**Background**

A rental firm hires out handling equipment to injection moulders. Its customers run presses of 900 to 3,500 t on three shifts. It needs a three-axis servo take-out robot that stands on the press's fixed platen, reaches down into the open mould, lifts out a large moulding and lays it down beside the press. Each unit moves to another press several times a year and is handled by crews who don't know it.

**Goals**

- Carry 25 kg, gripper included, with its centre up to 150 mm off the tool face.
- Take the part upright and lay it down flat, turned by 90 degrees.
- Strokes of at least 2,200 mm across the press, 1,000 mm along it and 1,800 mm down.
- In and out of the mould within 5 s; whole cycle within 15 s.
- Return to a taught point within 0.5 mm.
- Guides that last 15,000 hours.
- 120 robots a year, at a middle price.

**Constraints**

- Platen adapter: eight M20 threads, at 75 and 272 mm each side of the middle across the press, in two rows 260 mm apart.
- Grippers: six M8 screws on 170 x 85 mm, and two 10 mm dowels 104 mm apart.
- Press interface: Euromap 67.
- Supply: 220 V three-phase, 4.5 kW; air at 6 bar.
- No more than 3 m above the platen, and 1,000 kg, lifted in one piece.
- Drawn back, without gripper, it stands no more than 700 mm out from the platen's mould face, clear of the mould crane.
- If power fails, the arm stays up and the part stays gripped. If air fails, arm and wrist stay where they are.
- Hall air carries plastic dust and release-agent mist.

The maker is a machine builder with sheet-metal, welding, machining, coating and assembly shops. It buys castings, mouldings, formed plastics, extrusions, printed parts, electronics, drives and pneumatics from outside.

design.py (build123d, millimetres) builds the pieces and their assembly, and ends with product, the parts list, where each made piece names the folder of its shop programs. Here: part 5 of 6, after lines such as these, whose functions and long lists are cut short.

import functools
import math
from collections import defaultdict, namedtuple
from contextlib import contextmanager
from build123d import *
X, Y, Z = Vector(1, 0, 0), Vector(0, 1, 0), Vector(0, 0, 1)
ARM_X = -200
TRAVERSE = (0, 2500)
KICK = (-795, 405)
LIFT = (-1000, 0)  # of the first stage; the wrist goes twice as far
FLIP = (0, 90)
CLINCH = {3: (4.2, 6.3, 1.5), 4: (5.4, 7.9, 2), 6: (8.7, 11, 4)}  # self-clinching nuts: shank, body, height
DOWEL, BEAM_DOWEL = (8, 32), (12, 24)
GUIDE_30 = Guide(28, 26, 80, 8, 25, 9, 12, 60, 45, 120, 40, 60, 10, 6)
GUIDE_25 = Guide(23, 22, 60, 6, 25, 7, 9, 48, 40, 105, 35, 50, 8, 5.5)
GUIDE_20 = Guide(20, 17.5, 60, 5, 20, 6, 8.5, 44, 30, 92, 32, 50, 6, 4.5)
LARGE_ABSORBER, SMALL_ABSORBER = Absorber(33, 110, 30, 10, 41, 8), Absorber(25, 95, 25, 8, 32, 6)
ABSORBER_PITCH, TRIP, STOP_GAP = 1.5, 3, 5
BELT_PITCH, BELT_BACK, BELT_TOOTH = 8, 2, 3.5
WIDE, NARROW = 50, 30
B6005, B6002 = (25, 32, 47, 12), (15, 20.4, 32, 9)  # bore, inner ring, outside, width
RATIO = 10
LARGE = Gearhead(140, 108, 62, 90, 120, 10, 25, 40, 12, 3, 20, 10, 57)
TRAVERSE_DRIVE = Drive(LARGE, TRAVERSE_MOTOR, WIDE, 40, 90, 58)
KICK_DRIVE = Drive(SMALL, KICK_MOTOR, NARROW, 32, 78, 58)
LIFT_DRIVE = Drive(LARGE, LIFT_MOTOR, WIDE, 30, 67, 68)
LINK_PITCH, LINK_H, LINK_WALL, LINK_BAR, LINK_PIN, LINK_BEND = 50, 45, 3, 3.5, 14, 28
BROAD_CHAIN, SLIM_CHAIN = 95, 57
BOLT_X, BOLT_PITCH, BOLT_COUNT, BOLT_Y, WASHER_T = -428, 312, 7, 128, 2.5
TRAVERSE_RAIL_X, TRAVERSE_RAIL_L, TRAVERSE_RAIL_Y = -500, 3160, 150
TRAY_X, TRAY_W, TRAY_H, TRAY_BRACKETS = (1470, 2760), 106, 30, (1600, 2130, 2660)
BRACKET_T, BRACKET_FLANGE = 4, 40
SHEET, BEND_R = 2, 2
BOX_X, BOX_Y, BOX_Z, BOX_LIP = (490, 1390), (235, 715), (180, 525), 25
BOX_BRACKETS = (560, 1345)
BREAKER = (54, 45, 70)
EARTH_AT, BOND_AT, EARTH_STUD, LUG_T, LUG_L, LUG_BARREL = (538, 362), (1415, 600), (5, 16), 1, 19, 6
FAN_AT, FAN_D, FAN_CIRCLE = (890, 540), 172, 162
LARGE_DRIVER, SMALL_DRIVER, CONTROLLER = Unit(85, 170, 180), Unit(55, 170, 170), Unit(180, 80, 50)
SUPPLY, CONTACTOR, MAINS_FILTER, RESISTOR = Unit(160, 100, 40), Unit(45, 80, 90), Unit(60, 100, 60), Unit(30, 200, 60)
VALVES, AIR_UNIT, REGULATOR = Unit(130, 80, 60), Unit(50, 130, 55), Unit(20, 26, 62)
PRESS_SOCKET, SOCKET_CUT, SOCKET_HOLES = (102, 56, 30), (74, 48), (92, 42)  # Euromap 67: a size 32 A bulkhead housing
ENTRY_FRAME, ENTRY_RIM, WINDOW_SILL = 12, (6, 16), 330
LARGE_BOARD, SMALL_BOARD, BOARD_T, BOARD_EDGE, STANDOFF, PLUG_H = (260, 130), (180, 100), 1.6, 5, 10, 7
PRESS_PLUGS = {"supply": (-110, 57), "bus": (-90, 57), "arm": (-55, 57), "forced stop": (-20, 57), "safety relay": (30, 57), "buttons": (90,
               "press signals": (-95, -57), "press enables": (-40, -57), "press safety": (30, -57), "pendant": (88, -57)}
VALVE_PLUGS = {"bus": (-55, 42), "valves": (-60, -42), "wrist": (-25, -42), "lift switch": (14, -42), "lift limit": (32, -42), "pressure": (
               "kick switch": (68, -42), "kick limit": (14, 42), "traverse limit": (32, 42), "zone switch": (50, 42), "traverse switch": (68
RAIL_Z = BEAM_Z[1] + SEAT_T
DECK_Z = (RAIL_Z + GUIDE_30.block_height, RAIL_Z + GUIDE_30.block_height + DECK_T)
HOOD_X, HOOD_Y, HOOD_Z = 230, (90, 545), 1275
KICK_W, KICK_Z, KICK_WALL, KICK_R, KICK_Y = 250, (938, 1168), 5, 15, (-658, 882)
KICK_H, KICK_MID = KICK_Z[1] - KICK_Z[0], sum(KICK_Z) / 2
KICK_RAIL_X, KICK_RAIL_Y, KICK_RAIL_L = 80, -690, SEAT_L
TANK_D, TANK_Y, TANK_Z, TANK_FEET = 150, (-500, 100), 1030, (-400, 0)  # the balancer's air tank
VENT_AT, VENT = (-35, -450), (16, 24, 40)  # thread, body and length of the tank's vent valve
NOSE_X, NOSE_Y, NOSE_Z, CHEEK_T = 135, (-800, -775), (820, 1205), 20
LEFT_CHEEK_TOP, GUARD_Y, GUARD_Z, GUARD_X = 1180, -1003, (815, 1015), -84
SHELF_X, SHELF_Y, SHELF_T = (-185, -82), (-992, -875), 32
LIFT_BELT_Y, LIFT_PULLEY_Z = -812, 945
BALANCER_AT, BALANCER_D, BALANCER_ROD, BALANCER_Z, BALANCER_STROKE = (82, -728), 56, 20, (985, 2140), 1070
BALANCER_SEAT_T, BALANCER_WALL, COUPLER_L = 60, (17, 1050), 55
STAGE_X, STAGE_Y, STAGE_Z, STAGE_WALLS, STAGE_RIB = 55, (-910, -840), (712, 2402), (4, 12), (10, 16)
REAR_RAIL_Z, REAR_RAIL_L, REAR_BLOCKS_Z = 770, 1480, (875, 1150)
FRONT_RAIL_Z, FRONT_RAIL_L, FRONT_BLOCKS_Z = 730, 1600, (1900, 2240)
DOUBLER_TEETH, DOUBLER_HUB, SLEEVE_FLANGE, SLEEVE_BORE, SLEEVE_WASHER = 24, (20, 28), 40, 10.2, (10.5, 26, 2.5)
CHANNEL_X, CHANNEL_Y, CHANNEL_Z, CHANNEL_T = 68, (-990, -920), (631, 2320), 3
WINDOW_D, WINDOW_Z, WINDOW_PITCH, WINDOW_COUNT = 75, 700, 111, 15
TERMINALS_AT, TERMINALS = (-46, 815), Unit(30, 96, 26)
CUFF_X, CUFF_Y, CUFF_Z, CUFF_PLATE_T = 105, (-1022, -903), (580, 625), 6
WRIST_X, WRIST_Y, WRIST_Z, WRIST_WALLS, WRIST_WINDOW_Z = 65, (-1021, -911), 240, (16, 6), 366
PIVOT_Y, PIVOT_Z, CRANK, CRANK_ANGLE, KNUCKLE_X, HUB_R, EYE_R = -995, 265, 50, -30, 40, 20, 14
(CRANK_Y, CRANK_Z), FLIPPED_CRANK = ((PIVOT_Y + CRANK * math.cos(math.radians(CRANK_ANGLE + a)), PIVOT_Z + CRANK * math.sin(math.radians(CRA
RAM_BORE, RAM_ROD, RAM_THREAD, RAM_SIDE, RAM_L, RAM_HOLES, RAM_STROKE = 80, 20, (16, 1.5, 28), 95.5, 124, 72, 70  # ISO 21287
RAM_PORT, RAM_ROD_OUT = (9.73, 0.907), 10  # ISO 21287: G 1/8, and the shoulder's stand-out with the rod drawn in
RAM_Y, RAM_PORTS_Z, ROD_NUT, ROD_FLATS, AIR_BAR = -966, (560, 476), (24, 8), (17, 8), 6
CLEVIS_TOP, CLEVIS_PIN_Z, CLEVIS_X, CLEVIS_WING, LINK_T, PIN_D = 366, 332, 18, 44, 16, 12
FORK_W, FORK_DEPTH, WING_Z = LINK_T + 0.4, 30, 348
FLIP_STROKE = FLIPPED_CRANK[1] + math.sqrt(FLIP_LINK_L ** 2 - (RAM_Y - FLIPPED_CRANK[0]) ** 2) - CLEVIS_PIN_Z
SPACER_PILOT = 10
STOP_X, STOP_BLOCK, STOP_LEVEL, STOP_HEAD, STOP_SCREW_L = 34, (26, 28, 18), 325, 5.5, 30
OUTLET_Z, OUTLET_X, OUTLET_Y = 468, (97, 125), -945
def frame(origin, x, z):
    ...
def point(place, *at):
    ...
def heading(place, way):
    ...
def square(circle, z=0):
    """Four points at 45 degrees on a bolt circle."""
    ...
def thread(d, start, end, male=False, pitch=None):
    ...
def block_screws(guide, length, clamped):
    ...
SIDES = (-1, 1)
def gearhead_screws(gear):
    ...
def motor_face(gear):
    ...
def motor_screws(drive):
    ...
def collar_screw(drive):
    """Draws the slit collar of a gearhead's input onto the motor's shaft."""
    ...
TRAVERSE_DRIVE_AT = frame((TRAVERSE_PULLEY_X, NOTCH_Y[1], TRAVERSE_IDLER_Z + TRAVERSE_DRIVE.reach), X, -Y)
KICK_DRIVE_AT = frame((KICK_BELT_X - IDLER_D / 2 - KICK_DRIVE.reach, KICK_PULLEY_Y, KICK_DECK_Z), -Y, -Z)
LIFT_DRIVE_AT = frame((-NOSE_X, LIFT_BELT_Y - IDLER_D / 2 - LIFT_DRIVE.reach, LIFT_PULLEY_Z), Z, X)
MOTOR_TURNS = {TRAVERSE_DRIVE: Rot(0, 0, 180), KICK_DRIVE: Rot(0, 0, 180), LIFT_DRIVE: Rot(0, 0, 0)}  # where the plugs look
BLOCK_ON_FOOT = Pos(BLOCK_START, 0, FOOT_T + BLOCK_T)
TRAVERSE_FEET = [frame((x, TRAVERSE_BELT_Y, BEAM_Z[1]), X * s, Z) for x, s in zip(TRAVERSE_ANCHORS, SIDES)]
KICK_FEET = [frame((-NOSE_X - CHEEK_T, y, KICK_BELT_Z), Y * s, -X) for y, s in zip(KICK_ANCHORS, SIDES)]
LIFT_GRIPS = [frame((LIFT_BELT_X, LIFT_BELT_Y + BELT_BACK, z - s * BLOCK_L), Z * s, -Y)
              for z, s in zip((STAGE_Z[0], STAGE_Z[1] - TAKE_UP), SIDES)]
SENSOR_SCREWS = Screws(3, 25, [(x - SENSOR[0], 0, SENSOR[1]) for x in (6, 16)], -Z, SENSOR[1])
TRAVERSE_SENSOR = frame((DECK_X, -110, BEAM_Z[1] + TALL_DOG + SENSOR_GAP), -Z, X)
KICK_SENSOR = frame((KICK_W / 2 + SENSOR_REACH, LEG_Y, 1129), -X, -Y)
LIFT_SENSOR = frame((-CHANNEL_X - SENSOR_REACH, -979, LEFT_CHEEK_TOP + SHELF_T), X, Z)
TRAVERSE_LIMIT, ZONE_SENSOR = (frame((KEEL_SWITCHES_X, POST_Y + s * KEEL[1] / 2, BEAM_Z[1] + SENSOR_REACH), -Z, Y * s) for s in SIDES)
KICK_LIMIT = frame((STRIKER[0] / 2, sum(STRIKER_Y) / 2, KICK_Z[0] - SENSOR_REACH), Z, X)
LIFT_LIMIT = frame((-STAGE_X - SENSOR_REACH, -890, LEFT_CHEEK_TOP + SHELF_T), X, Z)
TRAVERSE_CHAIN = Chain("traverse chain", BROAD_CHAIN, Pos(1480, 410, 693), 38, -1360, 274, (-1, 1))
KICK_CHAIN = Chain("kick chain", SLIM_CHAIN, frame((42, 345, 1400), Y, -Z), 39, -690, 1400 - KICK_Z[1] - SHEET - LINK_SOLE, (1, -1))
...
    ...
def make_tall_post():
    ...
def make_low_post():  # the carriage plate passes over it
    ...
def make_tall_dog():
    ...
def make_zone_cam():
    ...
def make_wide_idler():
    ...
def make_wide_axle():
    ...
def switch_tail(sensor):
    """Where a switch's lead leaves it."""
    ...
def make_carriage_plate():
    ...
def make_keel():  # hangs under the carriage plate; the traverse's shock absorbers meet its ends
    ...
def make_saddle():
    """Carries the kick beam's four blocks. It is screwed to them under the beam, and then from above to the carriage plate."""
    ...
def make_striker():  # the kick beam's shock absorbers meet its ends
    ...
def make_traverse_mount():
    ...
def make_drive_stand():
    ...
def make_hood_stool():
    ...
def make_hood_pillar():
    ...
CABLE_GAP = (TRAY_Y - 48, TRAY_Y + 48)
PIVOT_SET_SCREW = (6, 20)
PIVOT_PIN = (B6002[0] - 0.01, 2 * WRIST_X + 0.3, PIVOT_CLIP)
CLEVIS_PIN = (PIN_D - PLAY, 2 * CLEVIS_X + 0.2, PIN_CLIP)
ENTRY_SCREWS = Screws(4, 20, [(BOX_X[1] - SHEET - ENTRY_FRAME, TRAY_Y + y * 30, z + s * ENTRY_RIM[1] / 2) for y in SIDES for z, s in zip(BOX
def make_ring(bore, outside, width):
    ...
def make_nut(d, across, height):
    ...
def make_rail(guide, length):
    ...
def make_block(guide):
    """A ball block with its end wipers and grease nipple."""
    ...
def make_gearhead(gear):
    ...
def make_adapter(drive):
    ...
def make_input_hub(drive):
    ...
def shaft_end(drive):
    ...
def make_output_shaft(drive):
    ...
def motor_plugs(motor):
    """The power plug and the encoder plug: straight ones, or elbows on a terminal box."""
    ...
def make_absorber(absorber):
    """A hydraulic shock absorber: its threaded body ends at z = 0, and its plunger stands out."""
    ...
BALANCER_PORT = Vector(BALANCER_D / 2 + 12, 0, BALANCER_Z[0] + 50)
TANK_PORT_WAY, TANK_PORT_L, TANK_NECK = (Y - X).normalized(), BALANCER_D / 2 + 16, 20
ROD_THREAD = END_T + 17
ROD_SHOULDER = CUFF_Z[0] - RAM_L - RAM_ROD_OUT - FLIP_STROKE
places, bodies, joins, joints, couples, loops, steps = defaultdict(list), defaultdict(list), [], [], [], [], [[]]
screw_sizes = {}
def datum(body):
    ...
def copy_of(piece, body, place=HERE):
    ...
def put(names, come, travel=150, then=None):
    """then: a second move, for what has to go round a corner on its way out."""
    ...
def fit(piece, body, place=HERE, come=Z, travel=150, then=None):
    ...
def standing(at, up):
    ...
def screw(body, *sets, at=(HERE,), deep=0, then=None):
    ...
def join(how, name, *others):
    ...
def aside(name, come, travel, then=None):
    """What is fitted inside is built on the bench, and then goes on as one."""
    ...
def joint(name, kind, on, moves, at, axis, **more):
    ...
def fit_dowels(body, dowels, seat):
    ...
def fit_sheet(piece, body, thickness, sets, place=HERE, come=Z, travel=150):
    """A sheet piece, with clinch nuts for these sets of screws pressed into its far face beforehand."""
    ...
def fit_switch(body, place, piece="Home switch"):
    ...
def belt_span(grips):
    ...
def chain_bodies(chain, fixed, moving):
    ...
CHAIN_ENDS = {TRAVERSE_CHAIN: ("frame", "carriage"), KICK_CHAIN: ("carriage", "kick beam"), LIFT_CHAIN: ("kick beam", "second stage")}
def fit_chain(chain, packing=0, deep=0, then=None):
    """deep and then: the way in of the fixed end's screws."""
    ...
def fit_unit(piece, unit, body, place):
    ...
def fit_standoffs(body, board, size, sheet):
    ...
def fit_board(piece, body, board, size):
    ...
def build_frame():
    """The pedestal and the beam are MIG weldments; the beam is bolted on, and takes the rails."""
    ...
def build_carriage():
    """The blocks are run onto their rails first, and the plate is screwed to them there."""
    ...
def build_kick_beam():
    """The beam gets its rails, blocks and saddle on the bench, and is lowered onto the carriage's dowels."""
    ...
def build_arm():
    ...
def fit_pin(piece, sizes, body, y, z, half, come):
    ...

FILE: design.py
def build_wrist():
    """The linkage is built on the cylinder's rod in the open; the body is then lowered over both."""
    second = "second stage"
    with aside("wrist", -Z, 150):
        put([copy_of("Flip barrel", second), copy_of("Flip rod", "flip rod")], -Z)
        fit("Clevis nut", "flip rod", Pos(0, RAM_Y, CLEVIS_TOP), -Z, 40)
        fit("Clevis", "flip rod", come=-Z, travel=40)
        with aside("flip link", -Z, 60):
            lean_back = math.degrees(math.atan2(RAM_Y - CRANK_Y, CLEVIS_PIN_Z - CRANK_Z))
            link = fit("Flip link", "flip link", Pos(0, CRANK_Y, CRANK_Z) * Rot(-lean_back, 0, 0))
            join("press", link, *(fit("Link bush", "flip link", standing((-LINK_T / 2, y, z), X), X, 40) for y, z in ((CRANK_Y, CRANK_Z), (RAM_Y, CLEVIS_PIN_Z))))
        fit_pin("Clevis pin", CLEVIS_PIN, "flip rod", RAM_Y, CLEVIS_PIN_Z, CLEVIS_X, -Y)
        fit("Knuckle", "wrist", come=-Y)
        fit_pin("Clevis pin", CLEVIS_PIN, "wrist", CRANK_Y, CRANK_Z, CLEVIS_X, Y)
        body = fit("Wrist body", second, travel=400)
        flange = fit("Wrist flange", second)
        screw(second, RAM_SCREWS, WRIST_SCREWS, HEEL_SCREWS)
        fit_dowels(second, CUFF_DOWELS, flange)
        for s in SIDES:
            fit("Pivot spacer", "wrist", standing((s * (KNUCKLE_X - SPACER_PILOT), PIVOT_Y, PIVOT_Z), X * s), X * s, 50)
            seat = standing((s * (WRIST_X - B6002[3]), PIVOT_Y, PIVOT_Z), X * s)
            outer, inner = copy_of("Pivot bearing outer", second, seat), copy_of("Pivot bearing inner", "wrist", seat)
            put([outer, inner], X * s, 30)
            join("press", body, outer)
        fit_pin("Pivot pin", PIVOT_PIN, "wrist", PIVOT_Y, PIVOT_Z, WRIST_X, -Z)
        fit("Set screw", "wrist", standing((0, PIVOT_Y, PIVOT_Z - PIVOT_PIN[0] / 2 - PIVOT_SET_SCREW[1]), -Z), -Z, 30)
        for place, s in zip(STOP_BLOCKS, SIDES):  # these two bolts set the plate upright; the clevis's thread sets it flipped, on the cylinder's cushion
            with aside(f"flip stop {len(places['Stop block']) + 1}", -Y, 120):
                fit("Stop block", second, place)
                with aside(f"flip stop bolt {len(places['Stop block'])}", Z, STOP_SCREW_L + 5):
                    fit("Stop screw", second, Pos(s * STOP_X, RAM_Y, WING_Z))
                    fit("Nut M8", second, Pos(s * STOP_X, RAM_Y, STOP_LEVEL + STOP_BLOCK[2] / 2), -Z, STOP_SCREW_L)
            screw(second, STOP_BLOCK_SCREWS, at=[place])
        fit("Tool plate", "wrist", come=-Y)
        screw("wrist", TOOL_SCREWS)
        for place in FLOW_VALVES:
            fit("Flow valve", second, place, -X, 50)
        with aside("outlets", X, 60):
            fit("Outlet bracket", second)
            for x in OUTLET_X:
                fit("Air outlet", second, Pos(x, OUTLET_Y, OUTLET_Z), Z, 40)
                fit("Outlet nut", second, Pos(x, OUTLET_Y, OUTLET_Z - CHANNEL_T - 5), -Z, 40)
        screw(second, OUTLET_SCREWS)
    screw(second, CUFF_SCREWS)


def build_hood():
    """The hood and its lid are TIG-welded at their seams and dressed."""
    with aside("hood", Z, 500):
        front = fit_sheet("Hood front", "carriage", SHEET, [LID_FRONT_SCREWS, LID_SIDE_SCREWS[1]])
        back = fit_sheet("Hood back", "carriage", SHEET, [LID_SIDE_SCREWS[0]], come=Y)
        floor = fit_sheet("Hood floor", "carriage", SHEET, [PERCH_SCREWS, FENDER_SCREWS, unit_screws(VALVES).at(VALVES_AT)], come=-Z, travel=400)
        leg = fit_sheet("Hood leg", "carriage", SHEET, [SENSOR_SCREWS.at(KICK_SENSOR)], come=-Z, travel=400)
        join("weld", front, back, floor, leg)
        join("weld", back, floor, leg)
        join("weld", fit("Leg foot", "carriage", come=-Z), front, back, leg)
        fit_standoffs("carriage", VALVE_BOARD, SMALL_BOARD, floor)
        fit("Chain fender", "carriage", come=-Z, travel=400)
        screw("carriage", FENDER_SCREWS)
    screw("carriage", LEG_SCREWS, HOOD_SCREWS)
    fit("Chain perch", "carriage")
    screw("carriage", PERCH_SCREWS)
    fit_unit("Valve manifold", VALVES, "carriage", VALVES_AT)
    fit_board("Valve board", "carriage", VALVE_BOARD, SMALL_BOARD)
    fit_switch("carriage", KICK_SENSOR)
    join("snap", floor, fit("Lead grommet", "carriage", Pos(LEAD_HOLE_AT), Z, 40))
    fit_chain(KICK_CHAIN, SHEET)
    with aside("lid", Z, 250):
        shell = fit("Lid shell", "carriage")
        join("weld", shell, fit("Lid back", "carriage", come=Y), fit("Lid front", "carriage", come=-Y))
    screw("carriage", LID_FRONT_SCREWS, *LID_SIDE_SCREWS)

def build_control_box():
    for x in BOX_BRACKETS:
        fit_sheet("Box bracket", "frame", BRACKET_T, [HANGER_SCREWS], Pos(x, 0, 0), Y)
    with aside("chain tray", Y, 150):
        join("weld", fit_sheet("Chain tray", "frame", SHEET, [TRAVERSE_CHAIN.screws(0)]), *(fit("Tray bracket", "frame", Pos(x, 0, 0), -Z) for x in TRAY_BRACKETS))
    screw("frame", BRACKET_SCREWS, at=[Pos(x, 0, 0) for x in BOX_BRACKETS + TRAY_BRACKETS])
    fit("Earth lock washer", "frame", BOND_PLACE, Y, 30)
    fit("Earth lug", "frame", BOND_PLACE * Pos(0, 0, LUG_T), Y, 30)
    screw("frame", BOND_SCREW)
    with aside("control box", -Z, 170):
        pan, shell = fit("Box pan", "frame"), fit_sheet("Box shell", "frame", SHEET, [unit_screws(AIR_UNIT).at(AIR_UNIT_AT), SOCKET_SCREWS, ENTRY_SCREWS], travel=400)
        with aside("mounting panel", Y, 500):
            panel = fit_sheet("Mounting panel", "frame", SHEET, [unit_screws(unit).at(place) for unit, place in PANEL_UNITS.values()])
            fit_standoffs("frame", PRESS_BOARD, LARGE_BOARD, panel)
            join("press", panel, fit("Earth stud", "frame", EARTH_PLACE * Pos(0, 0, -SHEET), -Y, 25))
        join("weld", pan, shell, panel)
        join("weld", fit_sheet("Door frame", "frame", SHEET, [DOOR_SCREWS], come=Y), pan, shell)
        join("weld", fit("Cable duct", "frame", come=X), shell)
    screw("frame", HANGER_SCREWS, at=[Pos(x, 0, 0) for x in BOX_BRACKETS], deep=25, then=Y * 500)
    fit("Entry frame", "frame", come=-X, travel=60, then=Y * 400)
    screw("frame", ENTRY_SCREWS, deep=25, then=Y * 400)
    for piece, place in (("Earth lock washer", EARTH_PLACE), *(("Earth lug", lug) for lug in EARTH_LUGS), ("Nut M5", EARTH_LUGS[-1] * Pos(0, 0, LUG_T))):
        fit(piece, "frame", place, Y, 30)
    for piece, (unit, place) in PANEL_UNITS.items():
        fit_unit({LARGE_DRIVER: "Large driver", CONTACTOR: "Contactor"}.get(unit, piece), unit, "frame", place)
    fit_board("Press board", "frame", PRESS_BOARD, LARGE_BOARD)
    fit("Fan", "frame", Pos(*FAN_AT, BOX_Z[0] + SHEET), Z, 60)
    fit("Fan guard", "frame", Pos(*FAN_AT, BOX_Z[0] - 3), -Z, 30)
    screw("frame", FAN_SCREWS)
    for (piece, size), place in zip(PANEL_PARTS.items(), BUTTONS_AT + INLETS):
        fit(piece, "frame", place, heading(place, Z), size[3] + 10)
        fit(f"Lock nut M{size[0]}", "frame", place * Pos(0, 0, -SHEET - 5), heading(place, -Z), size[3] + 15, Vector(0, 400, sum(BOX_Z) / 2 - place.position.Z))
    fit("Press socket", "frame", PRESS_SOCKET_AT, -X, 40)
    screw("frame", SOCKET_SCREWS)
    fit("Breaker", "frame", BREAKER_PLACE, -X, 60, Y * 200)
    screw("frame", BREAKER_SCREWS, at=[BREAKER_PLACE])
    fit_unit("Air unit", AIR_UNIT, "frame", AIR_UNIT_AT)
    fit("Box door", "frame", come=Y)
    screw("frame", DOOR_SCREWS)


NUT_M12, NUT_M8, NUT_M5 = (12, 18, 10.8), (8, 13, 4), (5, 8, 4.7)
PANEL_PARTS = {"Stop button": (22, 44, 34, 45), "Start button": (22, 40, 26, 45), "Mains gland": (25, 34, 30, 14),
               "Pendant socket": (28, 38, 22, 30), "Air union": (16, 24, 14, 20)}  # thread, head, height, length behind
TRAVERSE_GRIPS, KICK_GRIPS = ([foot * BLOCK_ON_FOOT for foot in feet] for feet in (TRAVERSE_FEET, KICK_FEET))
FLOW_VALVES = [frame((-RAM_SIDE / 2, RAM_Y, z), -Y, -X) for z in RAM_PORTS_Z]


def build():
    joint("traverse", "slide", "frame", "carriage", (ARM_X, 0, RAIL_Z), X, range=list(TRAVERSE))
    joint("kick", "slide", "carriage", "kick beam", (0, 0, KICK_MID), Y, range=list(KICK))
    joint("lift", "slide", "kick beam", "first stage", (0, STAGE_Y[1], LIFT_PULLEY_Z), Z, range=list(LIFT))
    joint("telescope", "slide", "first stage", "second stage", (0, STAGE_Y[0], FRONT_BLOCKS_Z[0]), Z, range=list(LIFT))
    joint("flip", "hinge", "second stage", "wrist", (0, PIVOT_Y, PIVOT_Z), X, range=list(FLIP))
    joint("flip rod", "slide", "second stage", "flip rod", (0, RAM_Y, CLEVIS_TOP), Z, range=[-0.5, round(FLIP_STROKE + 0.5, 1)])
    joint("flip link", "hinge", "flip rod", "flip link", (0, RAM_Y, CLEVIS_PIN_Z), X)
    loops.append({"between": ["flip link", "wrist"], "at": [ARM_X, CRANK_Y, CRANK_Z], "axis": [1, 0, 0]})
    build_frame()
    build_carriage()
    build_kick_beam()
    build_arm()
    build_wrist()
    build_control_box()
    build_hood()
    fit_chain(TRAVERSE_CHAIN)
    fit_chain(LIFT_CHAIN, deep=LINK_H, then=-Y * 150)



def cycle():
    """One take-out: over the mould, down, onto the part and back, up, out along the beam, flip, and down to the conveyor."""
    at, show = {"traverse": 0, "kick": 0, "lift": 0, "flip": 0}, []
    for goal, seconds in (({"kick": -535}, 0.75), ({"lift": LIFT[0]}, 1.2), ({"kick": KICK[0]}, 0.5), ({"kick": -535}, 0.5), ({"lift": 0}, 1.2),
                          ({"traverse": TRAVERSE[1], "kick": KICK[1]}, 2), ({"flip": FLIP[1]}, 1), ({"lift": -600}, 0.8)):
        start = dict(at)
        count = math.ceil(max(abs(goal[j] - start[j]) * (3 if j == "lift" else 1) for j in goal) / (1.5 * LINK_PITCH))
        for k in range(1, count + 1):
            at.update({j: start[j] + (goal[j] - start[j]) * k / count for j in goal})
            move = {j: round(at[j], 2) for j in at}
            for chain, travel in ((TRAVERSE_CHAIN, at["traverse"]), (KICK_CHAIN, at["kick"]), (LIFT_CHAIN, 2 * at["lift"])):
                turns = zip(chain.pose(travel)[0], chain.pose()[0])
                move.update({f"{chain.name} {i}": round(a - b, 3) for i, (a, b) in enumerate(turns) if 0 < i < chain.count - 2})
            before = {j: v for step in show for j, v in step["move"].items()}
            show.append({"move": {j: v for j, v in move.items() if before.get(j) != v}, "seconds": round(seconds / count, 3), "steady": True})
    return show


# =========================================================================================================== Cables

def run(body, d, *corners):
    """Points and headings along straight runs that meet in bends of 3.2 diameters' radius."""
    corners = [point(datum(body), *corner) for corner in corners]
    ways = [(b - a).normalized() for a, b in zip(corners, corners[1:])]
    points = [(corners[0], ways[0])]
    for corner, before, after in zip(corners[1:], ways, ways[1:]):
        leg = 3.2 * d * math.tan(math.radians(before.get_angle(after)) / 2)
        points += [(corner - before * leg, before), (corner + after * leg, after)]
    return [waypoint(body, *p) for p in (*points, (corners[-1], ways[-1]))]


def waypoint(body, at, way):
    return [body, [round(v, 2) for v in at], [round(v, 4) for v in way]]


def through(chain, across, row):
    """A lane through every link of a chain."""
    names = chain_bodies(chain, *CHAIN_ENDS[chain])
    return [waypoint(body, point(datum(names[0]) * link, LINK_PITCH / 2, across, row), heading(link, X)) for body, link in zip(names, chain.links)]


def cable(d, finish, *parts):
    return {"d": d, "finish": finish, "through": [p for part in parts for p in part]}


LEAD_BLACK, LEAD_GREY, EARTH, TUBE_CLEAR, TUBE_BLACK = "black rubber", "#8a8d92 plastic", "#7aa832 plastic", "#e4e6ea plastic", "#17171a plastic"


def on_unit(piece, x, z):
    """A point on the face of a unit in the control box, from its middle."""
    unit, place = PANEL_UNITS[piece]
    return place.position + Vector(x, unit.depth, z)


def on_board(board, plugs, name):
    return point(board, *plugs[name], BOARD_T + PLUG_H)


def plug_end(drive, place, which):
    plug, motor = motor_plugs(drive.motor)[which], place * Pos(0, 0, motor_face(drive.gearhead)) * MOTOR_TURNS[drive]
    return point(motor, *plug.end), heading(motor, plug.way)


def looped(d, start, end, y, finish=LEAD_BLACK):
    """A lead that stands out from the mounting panel at both ends."""
    return cable(d, finish, run("frame", d, start, (start.X, y, start.Z), (end.X, y, end.Z), end))


def press_plug(name):
    return on_board(PRESS_BOARD, PRESS_PLUGS, name)


def box_wiring():
    plug = press_plug

    def behind(piece, place):
        return point(place, 0, 0, -PANEL_PARTS[piece][3])

    def to_side(d, start, end, y, finish=LEAD_BLACK, turn=60):
        """From the panel to the back of a part in an end wall."""
        x = end.X + math.copysign(turn, start.X - end.X)
        corners = [(start.X, y, start.Z), (x, y, end.Z), (x, end.Y, end.Z)] if y != end.Y else [(start.X, y, start.Z), (x, y, end.Z)]
        return cable(d, finish, run("frame", d, start, *corners, end))

    def earthed(lug, reach, y, *corners):
        start, knee = (point(lug, LUG_L + more, 0, LUG_BARREL / 2) for more in (0, reach))
        return cable(4, EARTH, run("frame", 4, start, knee, (knee.X, y, knee.Z), *corners))

    gland, (line, load) = behind("Mains gland", INLETS[0]), (point(BREAKER_PLACE, 0, s * 24, -BREAKER[2]) for s in SIDES)
    stop, start = (behind(piece, place) for piece, place in zip(PANEL_PARTS, BUTTONS_AT))
    bond, bar_ways = point(BOND_PLACE, LUG_L, 0, LUG_T + LUG_BARREL / 2), [on_unit("Earth bar", 17 * i - 51, 0) for i in range(7)]
    filter_in, fan, union = on_unit("Mains filter", 0, load.Z - 280), Vector(FAN_AT[0] - FAN_D / 2, FAN_AT[1], BOX_Z[0] + 25), INLETS[2].position
    socket = [point(PRESS_SOCKET_AT, x, 0, -PRESS_SOCKET[2] / 2) for x in (-22, 0, 22)]
    pendant, drivers, (entry_y, entry_z) = behind("Pendant socket", INLETS[1]), ("Lift driver", "Traverse driver", "Kick driver"), EARTH_ENTRY
    return [
        # Mains
        cable(12, LEAD_BLACK, run("frame", 12, gland, gland + X * 100, (gland.X + 180, 660, gland.Z), (1150, 660, gland.Z), (1230, line.Y, line.Z), line)),
        cable(9, LEAD_BLACK, run("frame", 9, load, (filter_in.X, load.Y, load.Z), filter_in)),
        looped(9, on_unit("Mains filter", 12, -25), on_unit("First contactor", -8, -25), 425),
        looped(9, on_unit("First contactor", 8, -8), on_unit("Second contactor", 8, -25), 390),
        *(looped(8, on_unit("Second contactor", x, 12), on_unit(driver, 0, -72), y) for driver, x, y in zip(drivers, (-10, 0, 10), (500, 486, 472))),
        looped(6, on_unit("Mains filter", -12, -25), on_unit("Power supply", 60, -25), 360),
        looped(6, on_unit("Braking resistor", 80, 0), on_unit("Lift driver", 25, -72), 470),
        # Earth
        earthed(EARTH_LUGS[1], 35, gland.Y, gland + Vector(95, -30, 9), gland + Vector(70, 0, 9), gland + Z * 9),
        earthed(EARTH_LUGS[0], 20, 310, (bar_ways[0].X, 310, bar_ways[0].Z), bar_ways[0]),
        looped(4, bar_ways[1], on_unit("Power supply", 60, 30), 325, EARTH),
        looped(4, bar_ways[2], on_unit("Mains filter", -12, 30), 345, EARTH),
        *(looped(4, way, on_unit(driver, -16, -55), y, EARTH) for way, driver, y in zip(bar_ways[3:], drivers, (464, 458, 452))),
        cable(4, EARTH, run("frame", 4, bar_ways[6], *((x, entry_y, z) for x, z in ((bar_ways[6].X, bar_ways[6].Z), (745, 490), (1335, 490), (1335, entry_z), (bond.X, entry_z), (bond.X, 550))),
                            (bond.X, bond.Y, 550), bond)),
        # 24 V
        looped(4, on_unit("Power supply", -70, 30), on_unit("Lift driver", 20, 72), 590),
        looped(5, on_unit("Power supply", -30, 30), on_unit("Motion controller", -40, -25), 340),
        looped(5, on_unit("Power supply", 20, 30), plug("supply"), 335),
        cable(4, LEAD_BLACK, run("frame", 4, on_unit("Power supply", 20, -35), (650, fan.Y, 245), (720, fan.Y, fan.Z), fan)),
        # Bus
        looped(5, on_unit("Motion controller", 70, 25), plug("bus"), 350, LEAD_GREY),
        looped(5, on_unit("Motion controller", 45, 10), on_unit("Kick driver", -12, 72), 462, LEAD_GREY),
        looped(5, on_unit("Kick driver", 12, 72), on_unit("Traverse driver", -20, 72), 462, LEAD_GREY),
        looped(5, on_unit("Traverse driver", 5, 72), on_unit("Lift driver", -20, 72), 462, LEAD_GREY),
        to_side(5, on_unit("Motion controller", -20, 20), pendant + Z * 7, pendant.Y, LEAD_GREY, 35),
        # Stop circuit
        looped(7, plug("safety relay"), on_unit("Safety relay", 0, 35), 405),
        *(looped(4, on_unit("Safety relay", 10, z), on_unit(contactor, -10, 30), y) for contactor, z, y in (("First contactor", 15, 392), ("Second contactor", 0, 402))),
        looped(4, plug("forced stop"), on_unit("Kick driver", -12, 55), 448),
        *(looped(4, on_unit(a, 12, 55), on_unit(b, -12, 55), 455) for a, b in (drivers[:0:-1], drivers[1::-1])),
        to_side(7, plug("buttons"), stop, stop.Y + 200, turn=35),
        cable(4, LEAD_BLACK, run("frame", 4, stop - Z * 8, stop - Z * 8 - X * 18, start - Z * 8 - X * 18, start - Z * 8)),
        to_side(7, plug("pendant"), pendant - Z * 6, pendant.Y + 50, turn=45),
        *(to_side(7, plug(name), end, end.Y, LEAD_GREY) for name, end in zip(("press signals", "press enables", "press safety"), socket)),
        # Air
        cable(10, TUBE_BLACK, run("frame", 10, point(AIR_UNIT_AT, 0, 40, AIR_UNIT.depth), point(AIR_UNIT_AT, 0, 40, AIR_UNIT.depth + 40),
                                  union - X * (AIR_UNIT.depth + 40), union - X * PANEL_PARTS["Air union"][2])),
    ]


def out_of_box(lane, start):
    """From the control box, up its duct and through the traverse chain. start: the corners that lead to the harness in front of the drivers."""
    (x, _, z), (y, window) = TRAVERSE_CHAIN.place.position, lane.entry
    rise, spine, turn = BOX_X[1] + 46 - lane.row * 1.25, 530, BOX_X[1] - SHEET - ENTRY_FRAME - 38
    corners = [*start(spine, window), (turn, spine, window), (turn, y, window), (rise, y, window), (rise, y, z + lane.row), (x + 2, y, z + lane.row)]
    return run("frame", lane.d, *corners) + through(TRAVERSE_CHAIN, lane.across, lane.row)


def from_unit(piece, x=0):
    face = on_unit(piece, x, 0)
    return lambda y, z: [(face.X, face.Y, z), (face.X, y, z)]


def on_carriage(lane, *corners):
    """Leaves the traverse chain and enters the hood's leg. The first corner is (x, z): where it turns up or down, and how far it goes."""
    y, z = TRAY_Y + lane.across, TRAVERSE_CHAIN.links[-1].position.Z - lane.row
    (x, level), *rest = corners
    return run("carriage", lane.d, (HOOD_X + 30, y, z), (x, y, z), (x, y, level), *rest)


def to_kick_chain(d, across, row, turn, *corners):
    x, y, z = KICK_CHAIN.place.position
    return [*corners, (x + across, turn, z - row), (x + across, y - 5, z - row)]


def off_kick_chain(d, across, row, turn, *corners):
    x, y, z = point(KICK_CHAIN.links[-1], LINK_PITCH + 10, across, row)
    return through(KICK_CHAIN, across, row) + run("kick beam", d, (x, y, z), (x, turn, z), *corners)


def arm_line(d, finish, start, kick_lane, turn, lift_lane, side, *corners):
    """From the hood through both upper chains, and down inside the second stage, at side from its middle, to a window."""
    (x, y, z), top = point(LIFT_CHAIN.place, -8, *lift_lane), point(LIFT_CHAIN.links[-1], LINK_PITCH + 10, *lift_lane)
    level = KICK_Z[1] + (42 if lift_lane[1] > 0 else 64) - lift_lane[0]
    bend = LEFT_CHEEK_TOP + SHELF_T + 38 - lift_lane[0]
    return cable(d, finish, run("carriage", d, *to_kick_chain(d, *kick_lane, *start)),
                 off_kick_chain(d, *kick_lane, turn, (x, turn - 130, level), (x, y + 90, bend), (x, y, bend), (x, y, z)), through(LIFT_CHAIN, *lift_lane),
                 run("second stage", d, top, top - Z * 50, (side, y, top.Z - 200), (side, y, corners[0][2] + 190), (corners[0][0], y, corners[0][2] + 70), (corners[0][0], y, corners[0][2]), *corners))


def wiring():
    def plug(name):
        return on_board(VALVE_BOARD, VALVE_PLUGS, name)

    def up(at, z):
        return at, (at.X, at.Y, z)

    def port(across, y):
        return Vector(KICK_CHAIN.place.position.X + across, y, VALVES_AT.position.Z + VALVES.depth)

    lines, deck, upper, lower = box_wiring(), DECK_Z[1] + 10, KICK_CHAIN.place.position.Z + ROW, KICK_CHAIN.place.position.Z - ROW
    # The traverse and kick motors: down the leg and under the kick beam
    for axis, drive, place in (("kick", KICK_DRIVE, KICK_DRIVE_AT), ("traverse", TRAVERSE_DRIVE, TRAVERSE_DRIVE_AT)):
        for which, (lane, finish) in enumerate(((LANES[f"{axis} motor"], LEAD_BLACK), (LANES[f"{axis} encoder"], LEAD_GREY))):
            (end, way), y = plug_end(drive, place, which), TRAY_Y + lane.across
            knee = end + way * (y - end.Y if drive == KICK_DRIVE else 65 - 30 * which)
            lines.append(cable(lane.d, finish, out_of_box(lane, from_unit(f"{axis.capitalize()} driver")), on_carriage(lane, (172, deck), (knee.X, y, deck), knee, end)))
    # The lift motor: up the leg, through the kick chain and over the left cheek
    for which, (lane, finish, across, over, turn) in enumerate(((LANES["lift motor"], LEAD_BLACK, 15, lower, 240), (LANES["lift encoder"], LEAD_GREY, 4.5, lower + 18, 220))):
        end, way = plug_end(LIFT_DRIVE, LIFT_DRIVE_AT, which)
        x, knee = -NOSE_X - CHEEK_T - 20 - 12 * which, end + way * 45
        approach = [(x, end.Y, end.Z)] if which == 0 else [(x, knee.Y, end.Z), knee]
        lines.append(cable(lane.d, finish, out_of_box(lane, from_unit("Lift driver", -5)),
                           on_carriage(lane, (185, over), *to_kick_chain(lane.d, across, ROW, turn, (185, turn, over))),
                           off_kick_chain(lane.d, across, ROW, -590 + 20 * which, (x, -700 + 20 * which, KICK_Z[1] + 32), *approach, end)))
    # The air supply, and the cable with the bus and the hard-wired signals, end in the hood
    union, inlet = point(INLETS[2], 0, 0, -PANEL_PARTS["Air union"][3]), point(VALVES_AT, VALVES.width / 2, 0, 28)
    lane, start = LANES["air"], press_plug("arm")
    lines.append(cable(lane.d, TUBE_BLACK, out_of_box(lane, lambda y, z: [union, union + X * 150, (union.X + 450, y, z)]),
                       on_carriage(lane, (210, inlet.Z), (210, inlet.Y, inlet.Z), inlet)))
    lane = LANES["arm"]
    lines.append(cable(lane.d, LEAD_GREY, out_of_box(lane, lambda y, z: [start, (start.X, y, start.Z), (start.X + 120, y, z)]),
                       on_carriage(lane, (170, 1440), *up(plug("bus"), 1440)[::-1])))
    coils = point(VALVES_AT, -VALVES.width / 2, 0, 40)
    lines.append(cable(6, LEAD_BLACK, run("carriage", 6, *up(plug("valves"), coils.Z + 10), (plug("valves").X, coils.Y, coils.Z), coils)))
    # Switches: four leads cross the carriage plate and climb the leg
    for k, (name, sensor) in enumerate((("traverse switch", TRAVERSE_SENSOR), ("zone switch", ZONE_SENSOR), ("traverse limit", TRAVERSE_LIMIT), ("kick limit", KICK_LIMIT))):
        end, riser, level = switch_tail(sensor), Vector(200 - 11 * k, CABLE_GAP[0] + 6, deck + 6), 1330 + 7 * k
        across = [(riser.X, end.Y + 50 * (abs(riser.X - end.X) < 30), riser.Z)]
        lines.append(cable(4, LEAD_BLACK, run("carriage", 4, *up(end, riser.Z), *across, *up(riser, level), (110, riser.Y, level), *up(plug(name), level)[::-1])))
    end = switch_tail(KICK_SENSOR)
    lines.append(cable(4, LEAD_BLACK, run("carriage", 4, end, *up(Vector(LEAD_HOLE_AT.X, end.Y, end.Z), 1318), (-20, end.Y, 1318), *up(plug("kick switch"), 1318)[::-1])))
    for name, sensor, row, turn, bend in (("lift switch", LIFT_SENSOR, ROW, 290, -440), ("lift limit", LIFT_LIMIT, 0, 283, -432)):
        end, level = switch_tail(sensor), KICK_CHAIN.place.position.Z - row
        lines.append(cable(4, LEAD_BLACK, run("carriage", 4, *to_kick_chain(4, -19, row, turn, *up(plug(name), level), (plug(name).X, turn, level))),
                           off_kick_chain(4, -19, row, bend, (end.X - 24, bend - 120, end.Z), end - X * 24, end)))
    end = point(REGULATOR_AT, 15, 26, 34)
    lines.append(cable(4, LEAD_BLACK, run("carriage", 4, *to_kick_chain(4, 19.5, -ROW, 305, *up(plug("pressure"), upper + 12), (plug("pressure").X, 305, upper + 12), (30, 305, upper + 12))),
                       off_kick_chain(4, 19.5, -ROW, -435, *up(Vector(115, end.Y + 19, KICK_Z[1] + 12), end.Z), end + Y * 19, end)))
    # The balancer: filled by way of its regulator, and open to the tank through a wide tube
    rear, front, cylinder = point(REGULATOR_AT, 0, 34, 50), point(REGULATOR_AT, 0, -34, 50), Vector(*BALANCER_AT, 0) + BALANCER_PORT
    lines.append(cable(6, TUBE_BLACK, run("carriage", 6, *to_kick_chain(6, -4, ROW, 195, port(-4, 195))),
                       off_kick_chain(6, -4, ROW, -440, (60, -470, rear.Z - 43), *up(Vector(95, rear.Y + 23, rear.Z - 43), rear.Z), rear + Y * 23, rear)))
    lines.append(cable(6, TUBE_BLACK, run("kick beam", 6, front, front - Y * 25, *up(cylinder, front.Z)[::-1])))
    tee, tank = Vector(*BALANCER_AT, BALANCER_Z[0] + 30) + TANK_PORT_WAY * TANK_PORT_L, Vector(0, TANK_Y[0] - TANK_NECK, TANK_Z)
    lines.append(cable(12, TUBE_BLACK, run("kick beam", 12, tee, tee + TANK_PORT_WAY * 58, tank - Y * 50, tank)))
    # The wrist: two tubes for the flip, two for the tool, and the signal cable
    out = CUFF_Y[0] - 14
    for valve, other, lane, across, turn, x in zip(FLOW_VALVES, FLOW_VALVES[::-1], (-16, -6), (14, 4), (-450, -470), (-20, -10)):
        end, tee, pilot = point(valve, 26, 0, 34), point(valve, 18, 0, 50), point(other, 0, 0, 60)  # each line's pressure opens the other's check valve
        lines.append(cable(4, TUBE_BLACK, run("second stage", 4, tee, *((pilot.X + 1.2 * x - 4, at.Y, at.Z) for at in (tee, pilot)), pilot)))
        lines.append(arm_line(8, TUBE_BLACK, (150, port(lane, 150)), (lane, -ROW), turn, (across, ROW), 38, (x, out, WINDOW_Z - 10), (end.X, out - x / 4, end.Z), end))
    for outlet, lane, across, turn, x in zip(OUTLET_X, (4, 13), (10, 2), (-490, -510), (2, 10)):
        top = Vector(outlet, OUTLET_Y, OUTLET_Z + 21)
        lines.append(arm_line(6, TUBE_CLEAR, (150, port(lane, 150)), (lane, -ROW), turn, (across, -ROW), 52, (x, out, WINDOW_Z + 5), (x + 22, out, CUFF_Z[0] + 20),
                              (outlet - 12, out + 6, top.Z + 55), top + Z * 30, top))
    # A spiral wrap gathers the two tool tubes
    lines.append(cable(17, TUBE_CLEAR, run("second stage", 17, (8, out, WINDOW_Z - 18), (28, out, CUFF_Z[0] + 20), (80, out + 4, OUTLET_Z + 88))))
    strip, z = point(TERMINALS_PLACE, 6, 5, TERMINALS.depth), WINDOW_Z + WINDOW_PITCH + 9
    start = (270, *up(plug("wrist"), lower), (plug("wrist").X, 270, lower))
    lines.append(arm_line(6, LEAD_GREY, start, (-12, ROW), -455, (17.5, -ROW), 52, (18, strip.Y - 22, z), (strip.X, strip.Y - 22, z), strip))
    strip, reeds = point(TERMINALS_PLACE, -6, -35, TERMINALS.depth), Vector(-RAM_SIDE / 2 - 1, RAM_Y, sum(RAM_PORTS_Z) / 2)
    lines.append(cable(4, LEAD_BLACK, run("second stage", 4, strip, strip - Y * 16, (-62, out, 640), (-105, out + 6, reeds.Z + 20), (-105, RAM_Y, reeds.Z), reeds)))
    return lines


# ============================================================================================================ Pieces

GREY, YELLOW, BLACK = "#6c7075 paint", "#ecd62f paint", "#1e1f22 paint"
STEEL, SHEET_STEEL, ALUMINIUM, EXTRUSION = "mild steel S235", "steel DC01", "aluminium 6061-T6", "aluminium 6063-T6"
MADE = {
    (STEEL, GREY): ["Foot plate", "Side plate", "Long web", "Short web", "Pedestal rib", "Gusset", "Top flange", "Traverse beam", "Diaphragm", "Beam pad",
                    "Rail seat", "Tray bracket", "Box bracket", "Leg foot", "Kick beam", "Bulkhead", "Second stage", "Cuff plate", "Chain crest", "Chain horn",
                    "Inner backing", "Outer backing", "Post backing", "Anchor packer", "Boom", "Tail diaphragm"],
    (SHEET_STEEL, GREY): ["Chain tray", "Hood front", "Hood back", "Hood leg", "Hood floor", "Box shell", "Box pan", "Door frame", "Box door", "Cable duct", "Mounting panel", "Lacing"],
    (SHEET_STEEL, YELLOW): ["Lid shell", "Lid back", "Lid front", "Tail cap", "Pulley guard", "Belt cover"],
    (SHEET_STEEL, BLACK): ["Chain gutter"],
    (SHEET_STEEL, "zinc steel"): ["Traverse guard", "Kick guard"],
    (STEEL, "zinc steel"): ["Tow arm", "Outlet bracket", "Tall dog", "Flat dog", "Chain perch", "Belt shim", "Tall post", "Low post", "Short post", "Zone cam",
                            "Catch lug", "Chain fender", "Lock strap"],
    ("ABS", "#ecd62f plastic"): ["Inner cap", "Outer cap"],
    (ALUMINIUM, "aluminium"): ["Anchor foot", "Belt block", "Belt cap", "Traverse mount", "Drive stand", "Kick mount",
                               "Hood stool", "Right cheek", "Left cheek", "Nose plate", "Balancer seat", "Nose shelf", "Top plate", "Bottom plate", "Take-up",
                               "Belt anchor", "Belt jaw", "Slider plate", "Wrist flange", "Stop block", "Wide idler", "Narrow idler"],
    (ALUMINIUM, "#242528 anodised aluminium"): ["Carriage plate", "Saddle", "Keel", "Striker", "Hood pillar", "Drag clamp"],
    (ALUMINIUM, "#6a6a62 anodised aluminium"): ["Tool plate", "Knuckle"],
    (EXTRUSION, "aluminium"): ["First stage"],
    (EXTRUSION, "#66696b anodised aluminium"): ["Wrist body"],
    ("steel C45", "blackened steel"): ["Wide axle", "Narrow axle", "Large end washer", "Small end washer", "Flip link", "Clevis", "Pivot spacer",
                                       "Wide spacer", "Narrow spacer", "Doubling axle"],
    ("alloy steel 42CrMo4", "blackened steel"): ["Pivot pin", "Clevis pin"],
    ("FR4", "green"): ["Press board", "Valve board"],
}


def bought(name, material, finish, grams, *threads):
    return {"bought": name, "material": material, "finish": finish, "grams": round(grams, 1), **({"threads": list(threads)} if threads else {})}

def bought_pieces():
    pieces = {"Washer M12": {"bought": "ISO7089 M12"}, "Rod nut": {"bought": "ISO7040 M12"}, "Nut M8": {"bought": "ISO4035 M8"},
              **{f"Dowel {d}x{length}": {"bought": f"ISO2338 {d}x{length}"} for d, length in (DOWEL, BEAM_DOWEL)},
              "Set screw": {"bought": "ISO4026 M{}x{}".format(*PIVOT_SET_SCREW)}, **{f"Clinch nut M{d}": {"bought": f"CLINCH M{d}"} for d in CLINCH},
              "Pin clip": {"bought": "DIN6799 9"}, "Pivot clip": {"bought": "DIN6799 12"}, "Standoff": {"bought": f"STANDOFF M3x{STANDOFF}"},
              "Earth stud": {"bought": "STUD M{}x{}".format(*EARTH_STUD)}, "Nut M5": {"bought": "ISO4032 M5"}}
    for piece, (kind, d, length) in screw_sizes.items():
        pieces[piece] = {"bought": f"{'ISO4762' if kind == 'Cap screw' else 'ISO7380'} M{d}x{length}", "finish": "blackened steel" if kind == "Cap screw" else "zinc steel"}
    for ring in ("outer", "inner"):
        pieces[f"Idler bearing {ring}"], pieces[f"Pivot bearing {ring}"] = {"bought": "BEARING 6005"}, {"bought": "BEARING 6002"}
    for size, guide, block_grams, grams_a_mm, rails in ((30, GUIDE_30, 1160, 4.47, {"Traverse": TRAVERSE_RAIL_L, "Kick": KICK_RAIL_L}), (20, GUIDE_20, 390, 2.21, {"Front": FRONT_RAIL_L}),
                                                        (25, GUIDE_25, 690, 3.21, {"Rear": REAR_RAIL_L})):
        name, top = f"linear ball guide HGH{size}HA", guide.block_height
        pieces[f"Size {size} block"] = bought(name, "steel", "blackened steel", block_grams,
                                              *(thread(guide.screw, (h.X, h.Y, top), (h.X, h.Y, top - guide.depth)) for h in block_screws(guide, 0, 0).heads))
        pieces.update({f"{rail} rail": bought(name, "steel", "steel", grams_a_mm * length) for rail, length in rails.items()})
    for size, drive, name, grams in (("Large", LIFT_DRIVE, "planetary gearbox 10:1, round frame 140, 310 N m", 11000), ("Small", KICK_DRIVE, "planetary gearbox 10:1, round frame 90, 70 N m", 2800)):
        gear, end = drive.gearhead, shaft_end(drive)
        pieces[f"{size} gearhead"] = bought(name, "steel", "#2d6296 paint", 0.6 * grams, *gearhead_screws(gear).threads(2 * gear.screw))
        pieces[f"{size} gearhead adapter"] = bought(name, "aluminium", "aluminium", 0.15 * grams, *motor_screws(drive).threads(14))
        pieces[f"{size} gearhead input"] = bought(name, "steel", "steel", 0.08 * grams, *collar_screw(drive).threads(13))
        pieces[f"{size} gearhead output"] = bought(name, "steel", "steel", 0.17 * grams, thread(gear.end_screw, (0, 0, end), (0, 0, end - 24)))
    for axis, name, grams, width, grips in (("Traverse", "AC servo motor 1.5 kW 220 V 4.8 N m 3000 rpm with 17-bit absolute encoder", 6700, WIDE, TRAVERSE_GRIPS),
                                            ("Kick", "AC servo motor 750 W 220 V 2.4 N m 3000 rpm with 17-bit absolute encoder", 2300, NARROW, KICK_GRIPS),
                                            ("Lift", "AC servo motor 2 kW 220 V 6.4 N m 3000 rpm with 24 V 20 N m brake and 17-bit absolute encoder", 9500, WIDE, LIFT_GRIPS)):
        pieces[f"{axis} motor"], pieces[f"{axis} rotor"] = bought(name, "aluminium", BLACK, 0.72 * grams), bought(name, "steel", "steel", 0.28 * grams)
        belt = f"open timing belt HTD 8M-{width}, high-flex steel cord, {belt_span(grips) + 520} long"
        pieces[f"{axis} belt"] = bought(belt, "rubber", "black rubber", 0.006 * width * (belt_span(grips) + 160))
        pieces[f"{axis} belt wrap"] = bought(belt, "rubber", "black rubber", 0.006 * width * 360)
    for axis, drive, grams, bush in (("Traverse", TRAVERSE_DRIVE, 2000, 380), ("Kick", KICK_DRIVE, 850, 120), ("Lift", LIFT_DRIVE, 750, 380)):
        name = f"flanged steel pulley HTD {drive.teeth}-8M-{drive.belt} with a taper-lock bush of {drive.gearhead.shaft} bore"
        pieces[f"{axis} pulley"], pieces[f"{axis} bush"] = bought(name, "steel", "blackened steel", grams), bought(name, "steel", "steel", bush)
    for size, absorber, joules, grams in (("Large", LARGE_ABSORBER, 600, 560), ("Small", SMALL_ABSORBER, 340, 290)):
        d, name = absorber.d, f"hydraulic emergency-stop shock absorber M{absorber.d} x {ABSORBER_PITCH}, stroke {absorber.stroke}, {joules} J"
        pieces[f"{size} absorber"] = bought(name, "steel", "blackened steel", grams, thread(d, (0, 0, 0), (0, 0, -absorber.length), True, ABSORBER_PITCH))
        pieces[f"Absorber nut M{d}"] = bought(f"lock nut M{d} x {ABSORBER_PITCH}", "steel", "blackened steel", 0.03 * d * d, thread(d, (0, 0, 0), (0, 0, absorber.nut_t), pitch=ABSORBER_PITCH))
    for size, width, grams, ends in (("Broad", BROAD_CHAIN, 75, ("outer", "inner")), ("Slim", SLIM_CHAIN, 50, ("outer", "inner"))):
        for kind in ("link", *(f"{end} end" for end in ends)):
            pieces[f"{size} chain {kind}"] = bought(f"energy chain {LINK_H} x {width}, R100, with tie combs at its ends", "PA6-GF30", "#1b1b1d plastic", grams)
    for piece, (d, _, _, behind) in PANEL_PARTS.items():
        name, finish = {"Stop button": ("latching stop button 22 mm, four positive-break contacts 24 V 6 A", "#b3202c plastic"), "Start button": ("push button 22 mm 24 V 6 A", "#1c9b6c plastic"),
                        "Mains gland": ("cable gland M25 with clamp", "black plastic"),
                        "Pendant socket": ("round socket, 24 poles", "zinc"), "Air union": ("bulkhead union for 10 mm tube", "nickel")}[piece]
        pieces[piece] = bought(name, "PA6", finish, 60, thread(d, (0, 0, 0), (0, 0, -behind), True, 1.5))
        pieces[f"Lock nut M{d}"] = bought(f"lock nut M{d} x 1.5", "brass", "nickel", 10, thread(d, (0, 0, 0), (0, 0, 5), pitch=1.5))
    balancer, ram = f"air cylinder 50 x {BALANCER_STROKE}, 6 bar", f"compact air cylinder {RAM_BORE} x {RAM_STROKE}, ISO 21287, 6 bar, cushioned, with two reed switches"
    doubler, coupled = f"flanged idler pulley HTD {DOUBLER_TEETH}-8M-{NARROW} on two ball bearings with their spacer", STAGE_Z[0] + COUPLER_L
    pieces.update({
        "Doubling belt": bought("endless timing belt HTD 8M-30, high-flex steel cord, 3312 long", "rubber", "black rubber", 600),
        "Doubling pulley": bought(doubler, "steel", "blackened steel", 420),
        "Doubling hub": bought(doubler, "steel", "steel", 110),
        "Crush block": bought("aluminium honeycomb crush block 38 x 16 x 85, 12 kN, on a bonding plate", "aluminium", "aluminium", 17),
        "Limit switch": bought("inductive proximity switch 18 mm square, 24 V, 8 mm range, break contact", "PBT-GF30", "#f08a2e plastic", 40),
        "Home switch": bought("inductive proximity switch 18 mm square, 24 V, 8 mm range", "PBT-GF30", "#f08a2e plastic", 40),
        "Balancer barrel": bought(balancer, "aluminium", "aluminium", 2400, *(thread(6, p, Vector(p) + Z * 13) for p in square(42, BALANCER_Z[0]))),
        "Balancer rod": bought(balancer, "steel", "chrome", 3400, thread(12, (0, 0, coupled), (0, 0, coupled - 16), True)),
        "Rod coupler": bought("floating joint M12, 1 mm and 5 degrees of play", "steel", "zinc steel", 210, thread(12, (0, 0, 0), (0, 0, -ROD_THREAD), True),
                              thread(12, (0, 0, COUPLER_L), (0, 0, COUPLER_L - 20))),
        "Vent valve": bought("lockable vent and drain valve M16 x 1.5, 10 bar", "brass", "nickel", 130, thread(VENT[0], (0, 0, 0), (0, 0, KICK_WALL + 12), True, 1.5)),
        "Air tank": bought("air tank 9 litres, 10 bar, with safety valve and drain boss", "aluminium", "aluminium", 3200, *TANK_SCREWS.threads(13),
                           thread(VENT[0], (*VENT_AT, KICK_Z[0] + KICK_WALL), (*VENT_AT, KICK_Z[0] + KICK_WALL + 14), pitch=1.5)),
        "Axle washer": bought("shaft end washer 9 x 30 x 3", "steel", "zinc steel", 15),
        "Sleeve washer": bought("shaft end washer 10.5 x 26 x 2.5", "steel", "zinc steel", 9),
        "Regulator": bought("relieving regulator 0 to 8 bar with inlet check valve, digital gauge and pressure switch", "aluminium", "#2a2a2e plastic", 180),
        "Flip barrel": bought(ram, "aluminium", "aluminium", 1700, *RAM_SCREWS.threads(20),
                              *(thread(RAM_PORT[0], (-RAM_SIDE / 2, RAM_Y, z), (9 - RAM_SIDE / 2, RAM_Y, z), pitch=RAM_PORT[1]) for z in RAM_PORTS_Z)),
        "Flip rod": bought(ram, "steel", "chrome", 330, thread(RAM_THREAD[0], (0, RAM_Y, ROD_SHOULDER), (0, RAM_Y, ROD_SHOULDER - RAM_THREAD[2]), True, RAM_THREAD[1])),
        "Clevis nut": bought("lock nut M16 x 1.5", "steel", "zinc steel", 18, thread(RAM_THREAD[0], (0, 0, 0), (0, 0, ROD_NUT[1]), pitch=RAM_THREAD[1])),
        "Flow valve": bought("flow valve with pilot-operated check valve G 1/8 for 8 mm tube", "brass", "nickel", 70, thread(RAM_PORT[0], (0, 0, 0), (0, 0, -7), True, RAM_PORT[1])),
        "Link bush": bought("wrapped bronze bush 12 x 14 x 16", "bronze", "bronze", 6),
        "Stop screw": bought("stop bolt M8 x 30 with hardened head", "steel", "blackened steel", 20, thread(8, (0, 0, -STOP_HEAD), (0, 0, -STOP_HEAD - STOP_SCREW_L), True)),
        "Air outlet": bought("bulkhead union M14 x 1 for 6 mm tube", "brass", "nickel", 28, thread(14, (0, 0, 0), (0, 0, -22), True, 1)),
        "Outlet nut": bought("lock nut M14 x 1", "brass", "nickel", 5, thread(14, (0, 0, 0), (0, 0, 5), pitch=1)),
        "Terminal strip": bought("terminal strip, 8 poles, 24 V", "PA6", "#2c2c30 plastic", 70),
        "Valve manifold": bought("valve manifold 24 V 8 W: two-coil 5/3 exhaust-centre flip valve, normally open grip valve and vacuum ejector with switch, one through port",
                                 "aluminium", "aluminium", 1400),
        "Air unit": bought("air unit: lockable shut-off and exhaust valve, filter, and 6 bar regulator with gauge", "aluminium", "aluminium", 850),
        "Large driver": bought("servo driver 2 kW 220 V three-phase, 12 A, 36 A peak, with dynamic brake and forced-stop input", "aluminium", "#303236 plastic", 2100),
        "Kick driver": bought("servo driver 750 W 220 V three-phase, 5 A, 15 A peak, with dynamic brake and forced-stop input", "aluminium", "#303236 plastic", 1300),
        "Braking resistor": bought("braking resistor 30 ohm 500 W with thermal switch", "aluminium", "aluminium", 650),
        "Motion controller": bought("three-axis motion controller 24 V 8 W", "steel", "#d8d8d4 paint", 700),
        "Power supply": bought("power supply 220 V to 24 V 6.5 A", "aluminium", "aluminium", 600),
        "Contactor": bought("contactor, three poles, 25 A, coil 24 V, with mirror contact", "PA6-GF30", "#d8d8d4 plastic", 500),
        "Safety relay": bought("two-channel safety relay 24 V, monitored start, force-guided contacts: two instant and two delayed 0.5 s", "PA6-GF30", "#e8c81e plastic", 350),
        "Earth bar": bought("earth bar, seven ways of 4 mm2", "brass", "brass", 110),
        "Press socket": bought("rectangular bulkhead socket, 50 poles, Euromap 67", "aluminium", "zinc", 260),
        "Entry frame": bought("split cable-entry frame, IP54, with nine strain-relieving rubber inserts", "PA6-GF30", "black plastic", 160),
        "Mains filter": bought("mains filter, three-phase, 250 V 20 A", "steel", "zinc steel", 700),
        "Breaker": bought("circuit breaker, three poles, 20 A", "PA6-GF30", "#d5dbe6 plastic", 350, *BREAKER_SCREWS.threads(8)),
        "Fan": bought("fan 172 mm 24 V 12 W", "PBT-GF30", "black plastic", 600, *(thread(4, p, Vector(p) + Z * 14) for p in square(FAN_CIRCLE))),
        "Earth lock washer": bought("toothed lock washer M5, DIN 6798", "steel", "zinc steel", 0.4),
        "Earth lug": bought("crimp ring lug M5 for 4 mm2 wire", "copper", "nickel", 2),
        "Lead grommet": bought("rubber grommet for a 10 mm hole", "rubber", "black rubber", 0.5),
        "Fan guard": bought("wire guard for a 172 mm fan", "steel", "chrome", 90),
    })
    return pieces


def copies(piece, shape):
    return [shape.moved(place) for place in places[piece]]


def belt_force(drive, newton_metres):
    """What a motor's torque gives at the belt, through a gearhead that passes 95 % of it."""
    return round(newton_metres * RATIO * 0.95 * 2000 * math.pi / (drive.teeth * BELT_PITCH))


def belt_speed(drive):
    return round(3000 / 60 / RATIO * drive.teeth * BELT_PITCH)


def flip_torque(area, crank, pin_z):
    """What the air gives at the wrist's pivot, on that much of the piston."""
    (y, z), slant = crank, (crank[0] - RAM_Y) / (pin_z - crank[1])
    return round(AIR_BAR * area * (y - PIVOT_Y + (z - PIVOT_Z) * slant) / 10000)


if __name__ == "__main__":
    build()
    assembly = Compound(children=[
        *copies("Foot plate", make_foot_plate()),  # Foot plate
        *copies("Side plate", make_side_plate()),  # Side plate
        *copies("Pedestal rib", make_pedestal_rib()),  # Pedestal rib
        *copies("Long web", make_long_web()),  # Long web
        *copies("Short web", make_short_web()),  # Short web
        *copies("Top flange", make_top_flange()),  # Top flange
        *copies("Gusset", make_gusset()),  # Gusset
        *copies("Traverse beam", make_traverse_beam()),  # Traverse beam
        *copies("Inner backing", make_inner_backing()),  # Inner backing
        *copies("Outer backing", make_outer_backing()),  # Outer backing
        *copies("Diaphragm", make_diaphragm()),  # Diaphragm
        *copies("Beam pad", make_beam_pad()),  # Beam pad
        *copies("Rail seat", make_rail_seat()),  # Rail seat
        *copies("Washer M12", make_ring(13, 24, WASHER_T)),  # Washer M12
        *copies("Traverse rail", make_rail(GUIDE_30, TRAVERSE_RAIL_L)),  # Traverse rail
        *copies("Tall dog", make_tall_dog()),  # Tall dog
        *copies("Zone cam", make_zone_cam()),  # Zone cam
        *copies("Lock strap", make_lock_strap()),  # Lock strap
        *copies("Inner cap", make_inner_cap()),  # Inner cap
        *copies("Outer cap", make_outer_cap()),  # Outer cap
        *copies("Low post", make_low_post()),  # Low post
        *copies("Large absorber", make_absorber(LARGE_ABSORBER)),  # Large absorber
        *copies("Absorber nut M33", make_nut(LARGE_ABSORBER.d, *LARGE_ABSORBER[4:])),  # Absorber nut M33
        *copies("Small absorber", make_absorber(SMALL_ABSORBER)),  # Small absorber
        *copies("Absorber nut M25", make_nut(SMALL_ABSORBER.d, *SMALL_ABSORBER[4:])),  # Absorber nut M25
        *copies("Tall post", make_tall_post()),  # Tall post
        *copies("Anchor foot", make_anchor_foot()),  # Anchor foot
        *copies("Belt block", make_belt_block()),  # Belt block
        *copies("Carriage plate", make_carriage_plate()),  # Carriage plate
        *copies("Keel", make_keel()),  # Keel
        *copies("Saddle", make_saddle()),  # Saddle
        *copies("Size 25 block", make_block(GUIDE_25)),  # Size 25 block
        *copies("Striker", make_striker()),  # Striker
        *copies("Traverse mount", make_traverse_mount()),  # Traverse mount
        *copies("Drive stand", make_drive_stand()),  # Drive stand
        *copies("Hood stool", make_hood_stool()),  # Hood stool
        *copies("Hood pillar", make_hood_pillar()),  # Hood pillar
        *copies("Size 30 block", make_block(GUIDE_30)),  # Size 30 block
        *copies("Large gearhead input", make_input_hub(LIFT_DRIVE)),  # Large gearhead input
        *copies("Large gearhead output", make_output_shaft(LIFT_DRIVE)),  # Large gearhead output
        *copies("Large gearhead", make_gearhead(LARGE)),  # Large gearhead
        *copies("Large gearhead adapter", make_adapter(LIFT_DRIVE)),  # Large gearhead adapter
        *copies("Wide idler", make_wide_idler()),  # Wide idler
        *copies("Idler bearing outer", make_ring(*B6005[1:])),  # Idler bearing outer
        *copies("Idler bearing inner", make_ring(*B6005[:2], B6005[3])),  # Idler bearing inner
        *copies("Wide axle", make_wide_axle()),  # Wide axle
